**Freezer drawer rack for 24 sample boxes**

**Who and why**
- Laboratories keep sample boxes in upright ultra-cold freezers. Racks stand side by side, so only their front ends can be reached.
- Users need one box quickly, while the others stay in the cold.

**What it holds**
- 24 boxes with the ANSI/SLAS 1 footprint, 127.76 x 85.48 mm (±0.25), 32 to 39 mm high, about 0.15 kg each when full. Frosted boxes must still drop in.
- One paper card per drawer, 66 x 33 x 0.3 mm, readable when shut.

**Size and mass**
- At most 155 mm wide, 210 mm high and 610 mm deep, handles included.
- At most 5 kg empty. It stands loose on the freezer's shelf.

**Use**
- Every box lifts straight up from its open drawer, without taking the drawer off the rack.
- Gloved fingers grip a box by its two short ends.
- A full, dry drawer slides with 10 N or less.
- Frost may hold a shut drawer with up to 50 N. The handle takes 100 N without bending for good.
- A drawer pulled with one hand must not drop out, yet drawers come out for cleaning without tools.
- One full drawer, wide open, must not tip a rack that is otherwise empty.

**Environment**
- -86 °C in service; 121 °C in a steam autoclave.
- Washed with water, wiped with 70% ethanol. No lubricant.
- Cold air must reach the boxes from the sides.

**Making**
- 1,000 racks a year, by a sheet-metal shop.
- Dedicated tools only for small parts that repeat by the thousand. Assembly is bench work.

**Design reasoning**

**Fitting 24 boxes into the opening**

The boxes set the layout. With their long side across the rack, six in a row need 6 x 85.5 = 513 mm, and four rows fit the height. Eight in a row would need 684 mm, over the 610 allowed. Turned lengthwise, four make 511 mm, but then I need six levels, and six 39 mm boxes alone stack to 234 mm against 210. So it is four drawers of six.

Each bay is 88 mm long, which leaves 2.3 mm over the largest footprint for frost. Across, there is 132 mm between the weld laps, and 130.4 mm at the tightest place in the last bay. The levels repeat every 46.4 mm. The frame comes to 543.1 x 138.2 x 187.5 mm, and stands on feet of 15 mm.

**Drawers without runners**

Ball slides are the obvious choice. A usual pair takes 25.4 mm of width. With a 128 mm box, two drawer sides and two frame sides of 0.5 mm, that is 155.4 mm before any clearance, and the slides want grease. I let the drawer's floor lie on a flat shelf instead, with 0.6 mm of play a side between the shelf's upturned flanges. A full drawer weighs 5.8 + 6 x 1.5 = 14.8 N. At a friction of 0.4 it slides with 5.9 N.

A plain drawer tips once its centre of mass passes the shelf's edge, here at 261 mm of travel. Two angle rails hang from the sheet above each drawer, and the top of the rear wall comes up against them after 2.2 mm. At 458 mm out, the droop is about 13 mm at the nose.

The same rails carry the stop. A small tongue hangs 1.5 mm from each rail. A tipped drawer rises into the tongues and catches; a drawer held level passes 0.7 mm beneath them and comes out. That gives a stop and tool-free removal with no moving part.

The stop sits at 458 mm, where five boxes are clear of the handle above and 79 mm of drawer is still in the frame. To free the sixth box with the same hold, the drawer would need a tail one bay longer. That makes the rack 638 mm deep, so I give up the sixth box at the stop.

**Low sides, open frame**

Fingers grip the box at its short ends, which face the drawer's sides. The sides are therefore only 15 mm high, and a 32 mm box stands 17.5 mm above them. The rails above keep the boxes in when the drawer is shut, and leave a 16 mm slot over each side for cold air. Full side panels on the frame would close it and add about 0.8 kg. Instead, two front posts and a back panel with folded flanges join the four shelves and the cover. Each corner has two spot welds, since a lap with one could turn.

**Steel and its thickness**

I use stainless 304, bare and passivated: it stands steam, ethanol and cold. Aluminium would be lighter, but steam and alkaline detergents attack it. Dry 304 can gall on itself, so the wear of the sliding faces is to be tested. With frame and drawers both in 304, the clearances hardly change on cooling.

Shelves, cover, feet, rails, drawers, dividers and label holders are 0.5 mm sheet. They have about 1.1 m² of area: 1.1 x 0.5 x 7.9 = 4.3 kg. In 0.8 mm they would weigh 7 kg, over the limit. A shelf gets its stiffness from 14 mm flanges. As a channel of about 760 mm⁴ over 542 mm, it sags 0.2 mm lengthwise under a full drawer. Posts, back, drawer fronts and handle clips are 0.8 mm.

**A handle that stays out of the way**

A fixed bow with room for a gloved finger stands some 25 mm proud. The drawer below would then have to travel about 13 mm further to free its fifth box, and the lift on its rails would grow from 37 N to about 47 N. A hinged wire bail hangs flat instead and reaches only 6.6 mm past the frame. The fronts are set back 5 mm, which shelters the hinge loops.

The bail is 3 mm wire. With 100 N at mid-bar, each loop takes 50 N at 43.5 mm from the middle: 50 x 43.5 / 2.65 mm³ = 820 MPa. Annealed 304 would yield at about a quarter of that, so the wire is 301 spring steel. Each loop is a folded clip whose tangs pass through the front plate and are welded flush behind it. The plate spreads the load over the drawer's thin end wall.

**Making and joining**

The large pieces are laser-cut, and all but the posts and fronts are folded on the press brake. Shelf and cover share one blank, hemmed to opposite faces; the hems blunt the ends. The rack stands on two feet, folded channels that lie across the base just behind its hems. The rail has a stop tongue at each end, so one piece serves left and right. The drawer folds from one blank, end walls last, and needs corner reliefs.

Dividers (20,000 a year), clips (8,000) and label holders (4,000) are small and repeat enough for dies. The bails come from a wire former, which wants one bend radius throughout. Nothing is bought in finished.

Each drawer's end-wall flanges are spot welded to its sides. Label holder, bail and clips go on the front while its back can still be reached. The front then goes on the drawer, and the five dividers follow. In the frame, the feet are spot welded under the base, with a copper bar in each channel as the lower electrode. The base is then welded to the back and posts. Each further sheet comes down with its rails already on, and is welded against copper spacer blocks that serve as inner electrodes. After cleaning and passivating, the drawers slide in.

**Check against the brief**

- **Size:** met, 549.7 x 138.2 x 202.5 mm with the bails and feet, against 610 x 155 x 210 mm. That leaves 7.5 mm for the glides below.
- **Mass:** to be weighed with the changes below. Without them it is about 4.8 kg, feet included, so they have 0.2 kg to share.
- **Boxes:** met. The least height is 42.9 mm, from a divider's foot to a stop tongue, so a 39 mm box has 3.9 mm to spare. The foot lies under one edge of five boxes in six and tilts them 0.4°.
- **Card:** met; it shows through a 52 x 26 mm window.
- **Every box out of the open drawer:** missed for one in six. The last box needs the drawer taken out, held level in two hands. Will the buyer accept that? A middle slide under each drawer would free it, but hardly within 5 kg.
- **Grip:** 17.5 mm on the lowest box; to be tested with gloves.
- **10 N to slide:** at a friction of 0.4, met up to about 330 mm of travel, and missed beyond if the drawer hangs free. That friction is assumed and must be measured on passivated 304; above 10 / 14.8 = 0.68 even a level drawer misses. At 458 mm the rails press down with 37 N, and the drag is 0.4 x (14.8 + 2 x 36.8) = 35 N. A hand under the nose relieves this. To hang free it needs friction of 10 / 88.4 = 0.11: dry PTFE glides on the shelf's front edge and the rear wall's top, to be tested at -86 °C. Each level must grow by their thickness, or they fill the 0.7 mm that lets a level drawer pass under the tongues.
- **100 N on the handle:** to be tested. The wire's margin is modest, and the welded tangs and thin front need proof too.
- **Frost:** to be tested with the handle. 50 N is also more than the rack's friction on its shelf, so the other hand must steady a post.
- **No drop-out:** missed if the pulling hand also lifts; otherwise to be tested, as the catch is only 1.5 mm deep. It works only on a drawer that can tip. With the base flat on a bench, the lowest one could droop just 2 mm; its rear would rise less than 0.4 mm and pass under the tongues. The 15 mm feet give its nose 17 mm for the 13 mm droop. But one hand that also lifts the bail with 14.8 x 197 / 456 = 6.4 N levels a full drawer and frees it, so the stop needs a catch that only the other hand can release.
- **Removal without tools:** to be tested. No tool is needed, but the 0.7 mm under the tongues lets the nose droop only about 4 mm as the drawer passes them.
- **Tipping:** met for one drawer. It turns the rack over its front foot with 14.8 N x 0.205 m = 3.0 N·m, against about 11 N·m from the rest. Four full drawers out together would tip it. A sliding bar on a front post must free one drawer at a time, and none while the rack is carried. Whether an open drawer, with its low sides, keeps the bar from sliding on, and whether frost jams it, is still to be tested. The model that follows has neither this bar, nor the two-handed catch, nor the glides yet; all three, and the buyer's answer on the last box, hold up its release.
- **Temperature and cleaning:** met by the steel, which stays tough at -86 °C and stands steam at 121 °C, but bleach would pit it, and the rack must be dried fully or the drawers freeze to their shelves.
- **Cold air:** met, through the 16 mm slots in the open sides.

Nothing latches a shut drawer, so the rack has to be carried level until it has the bar.

design.py (build123d, millimetres) builds the pieces and their assembly, and ends with product, the parts list, where each made piece names the folder of its shop programs. Its other words: bodies: what moves as one, the first standing still; joins: how the copies of a body hold; joints: a tree, each at 0 in the pose drawn; holds_by: the pair that keeps a setting, or hand, or load; stops: copies that meet at the end of a range; order: each copy with the way it comes from, and how far; show: about six seconds of the product at work; comes_out: pulls right out; carries: the load of its use; yearly: how many are made in a year; spec: the ratings, loads, sizes and flows of such a product.

FILE: design.py
"""Stainless freezer rack: four drawers for six SBS boxes each. The drawers open toward -y."""
from math import atan, cos, degrees, radians, sin, tan

from build123d import *


LENGTH, WIDTH, HEIGHT = 543.1, 138.2, 202.5  # on its feet
LEVELS, BAYS = 4, 6
SHEET, PLATE = 0.5, 0.8  # thin enough for a rack under 5 kg
BEND_R, HEM_R = 0.8, SHEET  # inside: on the bends of both, and on hems
HEM = HEM_R + SHEET  # a hem's outside radius
CORNER_R, HAND_R, RELIEF_R = 1.5, 3, 0.4  # on cut corners; on those that stand free in a drawer; in notches

# Frame
HEM_W, HEM_LEG = 128, 5  # shelves and cover are hemmed under at both ends
FOOT_H, FOOT_W = 15, 12  # below the base's hems; along the rack. On a bench, the lowest drawer needs this room to tip into its stops
BASE_Z = FOOT_H + 2 * HEM - SHEET  # the base's underside, between its hems
PITCH = (HEIGHT - BASE_Z - SHEET) / LEVELS
UNDERSIDES = [BASE_Z + n * PITCH for n in range(LEVELS + 1)]  # of the shelves and the cover
DEPTH = LENGTH - PLATE  # from the frame's front to the inside of the back
SHELF_W, FLANGE = WIDTH - 2 * PLATE, 14
POST_W, POST_H, POST_Z = 24, 184.5, FOOT_H + 0.5
BACK_FLANGE = 18
FOOT_Y = HEM + HEM_LEG + 1  # just behind the hem at each end
SPOT_D, SPOT_DEPTH = 2.5, 0.15  # the electrodes' dents; on the machines they are only laser rings that mark the welds' places
SPOT_EDGE, SPOT_CORNER, SPOT_STAGGER = 4.5, 7.5, 3  # SPOT_CORNER leaves room for a 13 mm electrode beside the back's web
LAPS = [(z + FLANGE / 2 - POST_Z, 1) for z in UNDERSIDES[:-1]] + [(HEIGHT - FLANGE / 2 - POST_Z, -1)]  # each flange's middle on a post, and its way
POST_SPOTS = [(x, z) for z, way in LAPS for x in (SPOT_EDGE - POST_W / 2, POST_W / 2 - SPOT_EDGE)]
BACK_SPOTS = [spot for z, way in LAPS for spot in ((z, SPOT_CORNER), (z + way * SPOT_STAGGER, BACK_FLANGE - SPOT_EDGE))]

BAY_L, DIVIDER_W, DIVIDER_H = 88, 130, 41.4
BAY_PITCH = BAY_L + SHEET
SETBACK, SIDE_PLAY, HEAD_PLAY = 5, 0.6, 2.2  # HEAD_PLAY: under the rails
DRAWER_L, DRAWER_W, DRAWER_H = BAYS * BAY_PITCH + SHEET, SHELF_W - 2 * (SHEET + SIDE_PLAY), PITCH - 2 * SHEET - HEAD_PLAY
DRAWER_Y = SETBACK + PLATE  # the drawer begins behind its front, a plate that spreads the pull's load
INSIDE_W, SIDE_H = DRAWER_W - 2 * SHEET, 15  # a box is gripped above the low sides
FRONT_W, FRONT_H = INSIDE_W, DRAWER_H - SHEET  # narrower than the drawer, so that it clears the ends of the shelf's flanges
TAB, END_TAB = 10, 12  # weld laps: the dividers' ears and feet, and the end walls' flanges
TAB_GAP = 0.2  # between those flanges and the sides, as bent; the spot welds close it
LEAD_L, LEAD_ANGLE = 3, 15  # the rear flanges end in lips turned inward, which lead them in between the rails
RELIEF, RELIEF_Z = BEND_R + 2 * SHEET + TAB_GAP, 2.5  # corner reliefs: in plan, and up the walls
SKID_R, SKID_ANGLE = BEND_R + SHEET, 10  # the rear wall's top is turned back and down: it leads the drawer in, and runs on its round bend
SKID_LEG = (DEPTH - DRAWER_Y - DRAWER_L + SHEET - SKID_R * (1 + sin(radians(SKID_ANGLE)))) / cos(radians(SKID_ANGLE))  # its edge stops on the back

# Rails, which hang from the sheet above each drawer. A drawer that overhangs tips up against them and catches on their stops;
# held level, it passes under the stops and comes out
RAIL_H, RAIL_GAP = 15, 7  # they end short of the rear posts
RAIL_W = 12  # the leg that is welded on
RAIL_X, RAIL_L = SHELF_W / 2 - SHEET, LENGTH - BACK_FLANGE - RAIL_GAP - POST_W
RAIL_Y = POST_W + RAIL_L / 2
REACH = 458  # travel to the stops: five boxes then lift out clear of the pull above
STOP_W, STOP_L, STOP_ANGLE, SLIT = 6, 7, 12, 1  # a tongue that hangs 1.5 into the head play, and the cut round it
STOP_TIP = DRAWER_Y + DRAWER_L - SHEET - REACH - RAIL_Y  # from the rail's middle
STOP_ROOT = STOP_TIP - STOP_L * cos(radians(STOP_ANGLE)) - (BEND_R + SHEET) * sin(radians(STOP_ANGLE))

# Label holder
LABEL_W, LABEL_H, LABEL_Z = 70, 35, 5
LIP, LIP_R, MITRE_GAP = 9, 5, 1.5
MITRE = MITRE_GAP / 2 / cos(radians(45))  # how far a hem stops short of a corner

# Pull and its clips
WIRE, WIRE_R, WIRE_CHAMFER = 3, 4.5, 0.4  # WIRE_R: centre line of all its bends
PULL_W, PULL_DROP = 104, 25
KNEE, CRANK, CRANK_ANGLE = 8.5, 9.5, 50  # where the legs turn out, how far, how steeply
PIVOT_Z, PIVOT_PLAY = 29.5, 0.3
CLIP_X, CLIP_W, LOOP_ANGLE, LOOP_KNEE = 43.5, 9, 55, 1  # LOOP_KNEE: where the flanks turn square to the front
LOOP_R = WIRE / 2 + PIVOT_PLAY  # inside; also how far the pivot stands off the front
LOOP_PEAK = LOOP_R + LOOP_R / cos(radians(LOOP_ANGLE))  # where the flanks' inner faces would meet
LOOP_HALF = (LOOP_PEAK - LOOP_KNEE) / tan(radians(LOOP_ANGLE))  # inside, at the legs
TANG_W, SLOT_L, SLOT_W = 5, 6, 1  # each leg ends in a tang that fills a slot in the front
SLOTS = [(x, PIVOT_Z - SHEET + side * (LOOP_HALF + PLATE / 2)) for x in (-CLIP_X, CLIP_X) for side in (-1, 1)]
PULL_TIP = CLIP_X - CLIP_W / 2
PULL_REST = degrees(atan(PIVOT_PLAY / (KNEE - WIRE_R * tan(radians(CRANK_ANGLE / 2)))))  # it hangs with its knees on the front

ON_BASE = (Align.CENTER, Align.MIN)


def channel(width, height, t, r=BEND_R):
    """Section of a folded U, by its outside sizes."""
    with BuildSketch() as section:
        Rectangle(width, height, align=ON_BASE)
        fillet(section.vertices().group_by(Axis.Y)[0], r + t)
        with Locations((0, t)):
            RectangleRounded(width - 2 * t, 2 * height, r, align=ON_BASE, mode=Mode.SUBTRACT)
    return section.sketch


def angle(width, height, t, r=BEND_R):
    """Section of a folded L, by its outside sizes, with its heel at the origin."""
    with BuildSketch() as section:
        Rectangle(width, height, align=Align.MIN)
        fillet(section.vertices().sort_by_distance((0, 0, 0))[0], r + t)
        with Locations((t, t)):
            RectangleRounded(2 * width, 2 * height, r, align=Align.MIN, mode=Mode.SUBTRACT)
    return section.sketch


def make_shelf(hem_side=-1):
    """Channel that carries and guides a drawer; the lowest is the base. Origin: middle of the underside."""
    with BuildPart() as shelf:
        with BuildSketch(Plane.XZ):
            add(channel(SHELF_W, FLANGE, SHEET))  # full width under the drawer
        extrude(amount=DEPTH / 2 - HEM, both=True)
        fillet(shelf.edges().filter_by(Axis.X).group_by(Axis.Z)[-1], CORNER_R)
        # Hems, which stiffen and blunt the ends; the rear one sets the shelf against the back
        with BuildSketch(Plane.YZ):
            with Locations((0, SHEET / 2 + hem_side * (HEM - SHEET / 2))):
                SlotOverall(DEPTH, 2 * HEM)
                SlotOverall(DEPTH - 2 * SHEET, 2 * HEM_R, mode=Mode.SUBTRACT)
                Rectangle(DEPTH - 2 * (HEM + HEM_LEG), 2 * HEM, mode=Mode.SUBTRACT)
        extrude(amount=HEM_W / 2, both=True)
    return shelf.part


def make_cover():
    """The shelf's blank with its hems inside the channel. It is fitted with its flanges down."""
    return make_shelf(hem_side=1)


def make_foot():
    """Channel that lies across the base near each end. It lies on its web, y up the rack."""
    with BuildPart() as foot:
        with BuildSketch(Plane.YZ):
            add(channel(BASE_Z, FOOT_W, SHEET))
        extrude(amount=HEM_W / 2, both=True)
        fillet(foot.edges().filter_by(Axis.Y).group_by(Axis.Z)[-1], CORNER_R)
    return foot.part


def make_rail():
    """Angle that keeps the boxes in sideways and the drawn drawer down. It lies on its welded leg, with its heel on the y axis."""
    with BuildPart() as rail:
        with BuildSketch(Plane.XZ):
            add(angle(RAIL_W, RAIL_H, SHEET))
        extrude(amount=-RAIL_L / 2)
        fillet(rail.edges().group_by(Axis.Y)[-1].filter_by(lambda edge: edge.length < 1.1 * SHEET), CORNER_R)
        mirror(about=Plane.XZ)
        # A stop at each end, so that one piece serves left and right
        with BuildSketch():
            with Locations((RAIL_W - STOP_W - SLIT, STOP_ROOT - SLIT)):
                RectangleRounded(RAIL_W, STOP_TIP - STOP_ROOT + 2 * SLIT, RELIEF_R, align=Align.MIN)
            mirror(about=Plane.XZ)
        extrude(amount=SHEET, mode=Mode.SUBTRACT)
        with BuildSketch(Plane.YZ.offset(RAIL_W)):
            with BuildLine():
                root = Line((STOP_ROOT - SLIT, SHEET), (STOP_ROOT, SHEET))
                kink = JernArc(root @ 1, root % 1, BEND_R, STOP_ANGLE)
                PolarLine(kink @ 1, STOP_L, STOP_ANGLE)
                offset(amount=SHEET, side=Side.RIGHT)
            make_face()
            mirror(about=Plane.YZ)
        extrude(amount=STOP_W, dir=(-1, 0, 0))
    return rail.part


def make_post():
    """Front post. It lies flat: x across, y up the rack, the outer face on top."""
    with BuildPart() as post:
        with BuildSketch():
            RectangleRounded(POST_W, POST_H, CORNER_R, align=ON_BASE)
        extrude(amount=PLATE)
        with Locations([(x, y, PLATE) for x, y in POST_SPOTS]):
            Hole(SPOT_D / 2, SPOT_DEPTH)
    return post.part


def make_back():
    """Back panel, whose flanges are the rear posts. It lies on its outer face, y up the rack."""
    with BuildPart() as back:
        with BuildSketch(Plane.XZ):
            add(channel(WIDTH, BACK_FLANGE, PLATE))  # the closed web stops the drawers
        extrude(amount=-POST_H)
        fillet(back.edges().filter_by(Axis.X).group_by(Axis.Z)[-1], CORNER_R)
        with BuildSketch(Plane.YZ.offset(WIDTH / 2)):
            with Locations(BACK_SPOTS):
                Circle(SPOT_D / 2)
        dents = extrude(amount=-SPOT_DEPTH, mode=Mode.SUBTRACT)
        mirror(dents, Plane.YZ, mode=Mode.SUBTRACT)
    return back.part


def make_drawer():
    """Pan with low sides and tall end walls, from one blank. Origin: middle of the underside."""
    end = DRAWER_L / 2 - SHEET
    with BuildPart() as drawer:
        # End walls and the skid
        with BuildSketch(Plane.YZ):
            with BuildLine():
                FilletPolyline((-end, DRAWER_H), (-end, SHEET), (end, SHEET), (end, DRAWER_H - SKID_R), radius=BEND_R)
                crown = JernArc((end, DRAWER_H - SKID_R), (0, 1), SKID_R, -90 - SKID_ANGLE)
                PolarLine(crown @ 1, SKID_LEG, -SKID_ANGLE)
                offset(amount=SHEET, side=Side.RIGHT)
            make_face()
        extrude(amount=DRAWER_W / 2 - RELIEF, both=True)
        corners = drawer.edges().filter_by(lambda edge: edge.length < 1.1 * SHEET).group_by(Axis.Y)
        fillet(corners[0], CORNER_R)
        fillet(corners[-1], HAND_R)
        # Their flanges, spot welded inside the sides
        with BuildSketch(Plane.XY.offset(RELIEF_Z)):
            with Locations((0, -DRAWER_L / 2)):
                add(channel(INSIDE_W - 2 * TAB_GAP, END_TAB, SHEET))
            mirror(about=Plane.XZ)
        extrude(amount=DRAWER_H - 2 * RELIEF_Z)
        fillet(drawer.edges().filter_by(Axis.X).filter_by_position(Axis.Y, END_TAB / 2 - end, 0), HAND_R)
        # Lips on the rear flanges
        with BuildSketch(Plane.XY.offset(RELIEF_Z)):
            with BuildLine():
                kink = JernArc((INSIDE_W / 2 - TAB_GAP, DRAWER_L / 2 - END_TAB), (0, -1), BEND_R + SHEET, -LEAD_ANGLE)
                PolarLine(kink @ 1, LEAD_L, -90 - LEAD_ANGLE)
                offset(amount=SHEET, side=Side.RIGHT)
            make_face()
            mirror(about=Plane.YZ)
        extrude(amount=DRAWER_H - 2 * RELIEF_Z, dir=(0, 0, 1))
        fillet(drawer.edges(Select.LAST).filter_by(lambda edge: abs(edge.length - SHEET) < 0.01).group_by(Axis.Y)[0], CORNER_R)
        # Floor and sides
        with BuildSketch(Plane.XZ):
            add(channel(DRAWER_W, SIDE_H, SHEET))
        extrude(amount=DRAWER_L / 2 - RELIEF, both=True)
        fillet(drawer.edges().filter_by(Axis.X).filter_by_position(Axis.Z, SIDE_H - SHEET, SIDE_H + SHEET), HAND_R)
    return drawer.part


def make_front():
    """Face of a drawer, spot welded on its end wall. It lies on its back, y up from the drawer's floor."""
    with BuildPart() as front:
        with BuildSketch():
            RectangleRounded(FRONT_W, FRONT_H, CORNER_R, align=ON_BASE)
            with Locations(SLOTS):
                Rectangle(SLOT_L, SLOT_W, mode=Mode.SUBTRACT)
        extrude(amount=PLATE)
    return front.part


def make_divider():
    """Cross wall with a foot and two ears. It lies on its rear face, y up from the drawer's floor."""
    with BuildPart() as divider:
        # Wall and foot
        with BuildSketch(Plane.YZ):
            add(angle(DIVIDER_H, TAB, SHEET))
        extrude(amount=DIVIDER_W / 2, both=True)
        fillet(divider.edges().filter_by(Axis.Z).group_by(Axis.Y)[-1], HAND_R)
        # Ears, flush with the top of the drawer's sides
        with BuildSketch(Plane.XZ.offset(-RELIEF_Z)):
            add(channel(INSIDE_W, TAB, SHEET))
        extrude(amount=RELIEF_Z + SHEET - SIDE_H)
        fillet(divider.edges().group_by(Axis.Z)[-1].filter_by(lambda edge: edge.length < 2 * SHEET), CORNER_R)
    return divider.part


def make_label_holder():
    """Plate with three mitred lips hemmed over it; a card slides in from the top. It lies on its back, y up."""
    half = LABEL_W / 2
    with BuildPart() as holder:
        # Side hems, and the plate between them that is welded to the front
        with BuildSketch(Plane.XZ.offset(-LABEL_H)):
            with Locations((0, HEM)):
                SlotOverall(LABEL_W, 2 * HEM)
                SlotOverall(LABEL_W - 2 * SHEET, 2 * HEM_R, mode=Mode.SUBTRACT)
                Rectangle(LABEL_W - 2 * HEM, 2 * HEM, align=ON_BASE, mode=Mode.SUBTRACT)
        extrude(amount=LABEL_H - HEM - MITRE)
        # Bottom hem, which stops the card
        with BuildSketch(Plane.YZ):
            with Locations((LABEL_H / 2, HEM)):
                SlotOverall(LABEL_H, 2 * HEM)
                SlotOverall(LABEL_H - 2 * SHEET, 2 * HEM_R, mode=Mode.SUBTRACT)
            with Locations((HEM, SHEET)):
                Rectangle(LABEL_H, 2 * HEM, align=Align.MIN, mode=Mode.SUBTRACT)
            with Locations((LABEL_H / 2, 0)):
                Rectangle(LABEL_H, 2 * HEM, align=Align.MIN, mode=Mode.SUBTRACT)
        extrude(amount=half - HEM - MITRE, both=True)
        # Lips; the round top corners lead the card in
        with BuildSketch(Plane.XY.offset(2 * HEM)) as lips:
            Polygon((half - HEM, HEM + MITRE), (half - HEM, LABEL_H), (half - LIP, LABEL_H), (half - LIP, LIP + MITRE), align=None)
            fillet(lips.vertices().group_by(Axis.Y)[-1].sort_by(Axis.X)[0], LIP_R)
            mirror(about=Plane.YZ)
            with Locations((0, HEM)):
                Trapezoid(LABEL_W - 2 * (HEM + MITRE), LIP - HEM, 45, align=ON_BASE)
        extrude(amount=-SHEET)
    return holder.part


def make_clip():
    """Loop over the wire, which runs along y. Its shoulders stand on the drawer's front at z = 0, and so set the pivot's play."""
    with BuildPart() as clip:
        with BuildSketch(Plane.XZ):
            with BuildLine() as inside:
                Polyline((-LOOP_HALF, -PLATE), (-LOOP_HALF, LOOP_KNEE), (0, LOOP_PEAK), (LOOP_HALF, LOOP_KNEE), (LOOP_HALF, -PLATE))
                fillet(inside.vertices().group_by(Axis.Y)[1], BEND_R)
                fillet(inside.vertices().sort_by(Axis.Y)[-1], LOOP_R)
                offset(amount=PLATE, side=Side.LEFT)
            make_face()
        extrude(amount=CLIP_W / 2, both=True)
        # Tangs, welded flush from behind the front
        with BuildSketch(Plane.YZ):
            with Locations((0, -PLATE)):
                Rectangle(CLIP_W, PLATE, align=ON_BASE)
                Rectangle(TANG_W, PLATE, align=ON_BASE, mode=Mode.SUBTRACT)
        extrude(amount=CLIP_W, both=True, mode=Mode.SUBTRACT)
    return clip.part


def make_pull():
    """Wire bail with cranked legs. Its ends lie on the x axis, and it hangs toward -z."""
    leg = [(0, 0), (0, -KNEE), (-CRANK, -KNEE - CRANK / tan(radians(CRANK_ANGLE))), (-CRANK, -PULL_DROP)]
    right = [(PULL_TIP, 0, 0)] + [(PULL_W / 2, y, z) for y, z in leg]
    with BuildPart() as pull:
        with BuildLine():
            FilletPolyline(right + [(-x, y, z) for x, y, z in reversed(right)], radius=WIRE_R)
        with BuildSketch(Plane.YZ.offset(PULL_TIP)):
            Circle(WIRE / 2)
        sweep()
        chamfer(pull.faces().filter_by(GeomType.PLANE).edges(), WIRE_CHAMFER)
    return pull.part


# Places in the rack
FLOORS = [z + SHEET for z in UNDERSIDES[:-1]]  # the drawers' undersides, from the lowest up
PIVOT_Y = SETBACK - LOOP_R
UPRIGHT = Rot(90, 0, 0)  # stands a lying piece up, its top toward the viewer

if __name__ == "__main__":
    shelf, rail, post, drawer, divider = make_shelf(), make_rail(), make_post(), make_drawer(), make_divider()
    front, holder, clip, pull, foot = make_front(), make_label_holder(), make_clip(), make_pull(), make_foot()
    assembly = Compound(children=[
        *[Pos(0, DEPTH / 2, z) * shelf for z in UNDERSIDES[:-1]],  # Shelf
        Location((0, DEPTH / 2, HEIGHT), (0, 180, 0)) * make_cover(),  # Cover-1
        *[Pos(0, DEPTH / 2, BASE_Z / 2) * Rot(0, 0, turn) * Pos(0, DEPTH / 2 - FOOT_Y, 0) * UPRIGHT * foot for turn in (180, 0)],  # Foot
        *[Pos(0, RAIL_Y, z) * Rot(0, 0, turn) * Pos(RAIL_X, 0, 0) * Rot(0, 180, 0) * rail for z in UNDERSIDES[1:] for turn in (180, 0)],  # Rail
        *[Pos(side * SHELF_W / 2, POST_W / 2, POST_Z) * Rot(0, 0, side * 90) * UPRIGHT * post for side in (-1, 1)],  # Post
        Pos(0, LENGTH, POST_Z) * UPRIGHT * make_back(),  # Back-1
        *[Pos(0, DRAWER_Y + DRAWER_L / 2, z) * drawer for z in FLOORS],  # Drawer
        *[Pos(0, DRAWER_Y, z + SHEET) * UPRIGHT * front for z in FLOORS],  # Front
        *[Pos(0, DRAWER_Y + SHEET + n * BAY_PITCH, z + SHEET) * UPRIGHT * divider for z in FLOORS for n in range(1, BAYS)],  # Divider
        *[Pos(0, SETBACK, z + LABEL_Z) * UPRIGHT * holder for z in FLOORS],  # Label holder
        *[Pos(x, SETBACK, z + PIVOT_Z) * UPRIGHT * Rot(0, 0, 90) * clip for z in FLOORS for x in (-CLIP_X, CLIP_X)],  # Clip
        *[Pos(0, PIVOT_Y, z + PIVOT_Z) * Rot(PULL_REST, 0, 0) * pull for z in FLOORS],  # Pull
    ])

STEEL = {"material": "stainless steel 304", "finish": "stainless steel"}
WIRE_STEEL = "stainless spring steel 301"
NUMBERS = range(1, LEVELS + 1)
SHELVES = [f"Shelf-{n}" for n in NUMBERS] + ["Cover-1"]
UPRIGHTS = ["Back-1", "Post-1", "Post-2"]
FEET = ["Foot-1", "Foot-2"]
TRAVEL = DEPTH  # held level, until the drawer leaves the frame
SWING, TOP_SWING = 131, 139  # until a pull meets the one above it, or the cover; on a drawn drawer it goes on to 160
RAISED = 72  # the swing that brings the bar level with its pivot
BOX_N, PULL_N = 1.5, 100  # weight of a full box; proof load of a pull
RACK_N, DRAWER_N, FRICTION = 47, 5.8, 0.4  # weights of the empty rack and drawer; dry steel on steel
FULL_N, BALANCE = DRAWER_N + BAYS * BOX_N, 261  # weight of a full drawer; the travel at which it tips on its shelf's edge
EMPTY_START, EMPTY_BALANCE = 2.9, 245  # force that starts an empty, dry drawer; the travel at which it would tip
BAR = Vector(0, PIVOT_Y, FLOORS[2] + PIVOT_Z) + Vector(0, -CRANK, -PULL_DROP).rotate(Axis.X, PULL_REST)  # middle of the third pull's bar
BY_PULL = {"grip": "Pull-3", "at": list(BAR), "hold": "Post-2", "source": "worked"}
PIVOTS = [["Pull-3", "Clip-5"], ["Pull-3", "Clip-6"]]
SLIDING = ["weight", ["Drawer-3", "Shelf-3"]]
RUBBING = SLIDING + [["Drawer-3", "Rail-5"], ["Drawer-3", "Rail-6"]]
KEPT_LEVEL = {"hold": "Shelf-1", "by": SLIDING, "source": "worked for the empty drawer, which the other hand keeps level"}


def glide(out):
    """Force that moves an empty drawer. Once it would tip, a hand under its nose takes part of the weight."""
    return [out, round(FRICTION * DRAWER_N * EMPTY_BALANCE / max(out, EMPTY_BALANCE), 1)]


def drag(out):
    """Force that moves a full drawer. Once it tips, its skid rubs under the rails too."""
    tipping = max(0, (out - BALANCE) / (DRAWER_Y + DRAWER_L - out))
    return [out, round(FRICTION * FULL_N * (1 + 2 * tipping), 1)]


def rails(n):
    """The two that hang over drawer n."""
    return [f"Rail-{2 * n - 1}", f"Rail-{2 * n}"]


def clips(n):
    return [f"Clip-{2 * n - 1}", f"Clip-{2 * n}"]


def dividers(n):
    return [f"Divider-{(n - 1) * (BAYS - 1) + k}" for k in range(1, BAYS)]


def fittings(n):
    """What is welded to front n."""
    return [*clips(n), f"Label holder-{n}"]


def shelf_steps(n):
    return [{"put": [SHELVES[n]]}, {"put": rails(n), "from": [0, 0, -1], "travel": 30}]


def drawer_steps(n):
    return [
        {"put": [f"Front-{n}"]},
        {"put": [f"Label holder-{n}"], "from": [0, -1, 0], "travel": 10},
        {"put": [f"Pull-{n}"], "from": [0, -1, 0], "travel": 15},
        {"put": clips(n), "from": [0, -1, 0], "travel": 20},  # over the wire, until their shoulders stand on the front
        {"put": [f"Drawer-{n}"], "from": [0, 1, 0], "travel": 20},
        {"put": dividers(n), "from": [0, 0, 1], "travel": 50},
    ]


product = {
    "name": "Drawer freezer rack for 24 SBS boxes",
    "yearly": 1000,
    "pieces": {
        "Shelf": {"folder": "shelf", **STEEL},
        "Cover": {"folder": "cover", **STEEL},
        "Foot": {"folder": "foot", **STEEL},
        "Rail": {"folder": "rail", **STEEL},
        "Post": {"folder": "post", **STEEL},
        "Back": {"folder": "back", **STEEL},
        "Drawer": {"folder": "drawer", **STEEL},
        "Front": {"folder": "front", **STEEL},
        "Divider": {"folder": "divider", **STEEL},
        "Label holder": {"folder": "label_holder", **STEEL},
        "Clip": {"folder": "clip", **STEEL},
        "Pull": {"folder": "pull", **STEEL, "material": WIRE_STEEL},
    },
    "bodies": {
        "frame": SHELVES + UPRIGHTS + FEET + [name for n in NUMBERS for name in rails(n)],
        **{f"drawer {n}": [f"Drawer-{n}", f"Front-{n}", *fittings(n), *dividers(n)] for n in NUMBERS},
        **{f"pull {n}": [f"Pull-{n}"] for n in NUMBERS},
    },
    "joins": [  # resistance spot welds on laps; only the clips' tangs are fused by TIG
        *[[name, SHELVES[n], "weld"] for n in NUMBERS for name in rails(n)],
        *[[shelf, upright, "weld"] for shelf in SHELVES for upright in UPRIGHTS],
        *[[foot, "Shelf-1", "weld"] for foot in FEET],
        *[[fitting, f"Front-{n}", "weld"] for n in NUMBERS for fitting in fittings(n)],
        *[[wall, f"Drawer-{n}", "weld"] for n in NUMBERS for wall in (f"Front-{n}", *dividers(n))],
    ],
    "joints": [
        *[{"name": f"slide {n}", "type": "slide", "on": "frame", "moves": f"drawer {n}", "at": [0, SETBACK, z], "axis": [0, -1, 0],
           "range": [0, TRAVEL], "comes_out": True} for n, z in zip(NUMBERS, FLOORS)],
        *[{"name": f"swing {n}", "type": "hinge", "on": f"drawer {n}", "moves": f"pull {n}", "at": [0, PIVOT_Y, z + PIVOT_Z], "axis": [-1, 0, 0],
           "range": [0, SWING if n < LEVELS else TOP_SWING], "holds_by": "hand"} for n, z in zip(NUMBERS, FLOORS)],
    ],
    "stops": [
        *[{"joint": f"slide {n}", "at": 0, "between": [f"Drawer-{n}", "Back-1"]} for n in NUMBERS],
        *[{"joint": f"swing {n}", "at": 0, "between": [f"Pull-{n}", f"Front-{n}"]} for n in NUMBERS],
        *[{"joint": f"swing {n}", "at": SWING, "between": [f"Pull-{n}", f"Pull-{n + 1}"]} for n in NUMBERS[:-1]],
        {"joint": f"swing {LEVELS}", "at": TOP_SWING, "between": [f"Pull-{LEVELS}", "Cover-1"]},
    ],
    "order": [
        {"put": ["Shelf-1"]},
        {"put": FEET, "from": [0, 0, -1], "travel": 30},
        {"put": ["Back-1"], "from": [0, 1, 0], "travel": 30},
        {"put": ["Post-1"], "from": [-1, 0, 0], "travel": 10},
        {"put": ["Post-2"], "from": [1, 0, 0], "travel": 10},
        *[step for n in NUMBERS for step in (  # each is welded before the next, on copper spacer blocks that serve as the inner electrodes
            {"group": f"shelf {n}", "steps": shelf_steps(n)},
            {"put": [f"@shelf {n}"], "from": [0, 0, 1], "travel": HEIGHT + RAIL_H})],
        *[step for n in NUMBERS for step in (
            {"group": f"drawer {n}", "steps": drawer_steps(n)},
            {"put": [f"@drawer {n}"], "from": [0, -1, 0], "travel": TRAVEL + 10})],
    ],
    "show": [
        {"move": {"swing 3": RAISED}, "seconds": 0.6},
        {"move": {"slide 3": REACH}, "seconds": 1.5},
        {"move": {"slide 3": 0}, "seconds": 1.3},
        {"move": {"swing 3": 0, "swing 1": RAISED}, "seconds": 0.6},
        {"move": {"slide 1": 180}, "seconds": 0.9},
        {"move": {"slide 1": 0}, "seconds": 0.8},
        {"move": {"swing 1": 0}, "seconds": 0.4},
    ],
    "carries": [{"on": [f"Drawer-{n}"], "newtons": BAYS * BOX_N} for n in NUMBERS],  # six full boxes in each
    "spec": {
        "size": [LENGTH - BAR.Y + WIRE / 2, WIDTH, HEIGHT],
        "grams": 4800,
        "mates": [],
        "wetted": [],  # samples stay in their own tubes and boxes
        "meets": ["water", "ethanol", "autoclave"],
        "range_c": [-86, 121],
        "loads": [{"on": "Pull-3", "newtons": PULL_N, "way": [0, -1, 0], "at": list(BAR)}],
        "acts": [
            {"act": "lift rack onto freezer shelf", "mate": "freezer shelf", "grip": "Shelf-1", "at": [0, DEPTH / 2, BASE_Z], "by": ["weight"],
             "curve": [[0, RACK_N], [100, RACK_N]], "source": "worked"},  # two hands carry it, one under each end of the base
            {"act": "raise pull", "joint": "swing 3", "from": 0, "to": RAISED, **BY_PULL, "by": PIVOTS, "curve": [[0, 0.02], [35, 0.06], [RAISED, 0.07]]},
            {"act": "free frosted drawer", "joint": "slide 3", "from": 0, "to": 5, **BY_PULL, "by": ["ice", *SLIDING],
             "curve": [[0, 0], [0.5, 35], [1.5, 8], glide(5)], "source": "ice estimated, 20 to 50 N; sliding worked for the empty drawer"},
            {"act": "drawer open", "joint": "slide 3", "from": 0, "to": REACH, **BY_PULL, **KEPT_LEVEL,
             "curve": [[0, EMPTY_START], *map(glide, (5, EMPTY_BALANCE, 330, REACH))]},
            {"act": "drop label into the drawn drawer's holder", "mate": "label card", "hold": "Label holder-3", "by": ["weight"],
             "curve": [[0, 0], [LABEL_H - 2, 0], [LABEL_H - 1, 1]], "source": "estimated"},
            {"act": "pinch box above the sides and lift it out", "mate": "SBS box", "hold": "Drawer-3", "by": ["weight"],
             "curve": [[0, BOX_N], [DRAWER_H, BOX_N]], "source": "worked"},
            {"act": "load box", "mate": "SBS box", "hold": "Drawer-3", "by": ["weight"], "curve": [[0, -BOX_N], [DRAWER_H, -BOX_N]], "source": "worked"},
            {"act": "drawer shut", "joint": "slide 3", "from": REACH, "to": 0, "grip": "Front-3", "at": [DRAWER_W / 2 - TAB, SETBACK, FLOORS[2] + DRAWER_H / 2],
             **KEPT_LEVEL, "curve": [*map(glide, (REACH, 330, EMPTY_BALANCE, 0))]},  # it ends hard on the back, with no catch or seal
            {"act": "lower pull", "joint": "swing 3", "from": RAISED, "to": 0, **BY_PULL, "by": PIVOTS, "curve": [[RAISED, -0.07], [35, -0.06], [0, -0.02]]},
            {"act": "draw a full drawer unsupported", "mate": "SBS box", **BY_PULL, "by": RUBBING,  # it ends on the rails' stops
             "curve": [[0, 7], *map(drag, (5, BALANCE, 330, 390, 420, REACH - 1)), [REACH, 40]], "source": "worked, with six full boxes"},
            {"act": "take drawer out", "joint": "slide 3", "from": 0, "to": TRAVEL, **BY_PULL, **KEPT_LEVEL,
             "curve": [[0, EMPTY_START], *map(glide, (5, EMPTY_BALANCE, 330, REACH, TRAVEL))]},  # for the sixth box
        ],
    },
}
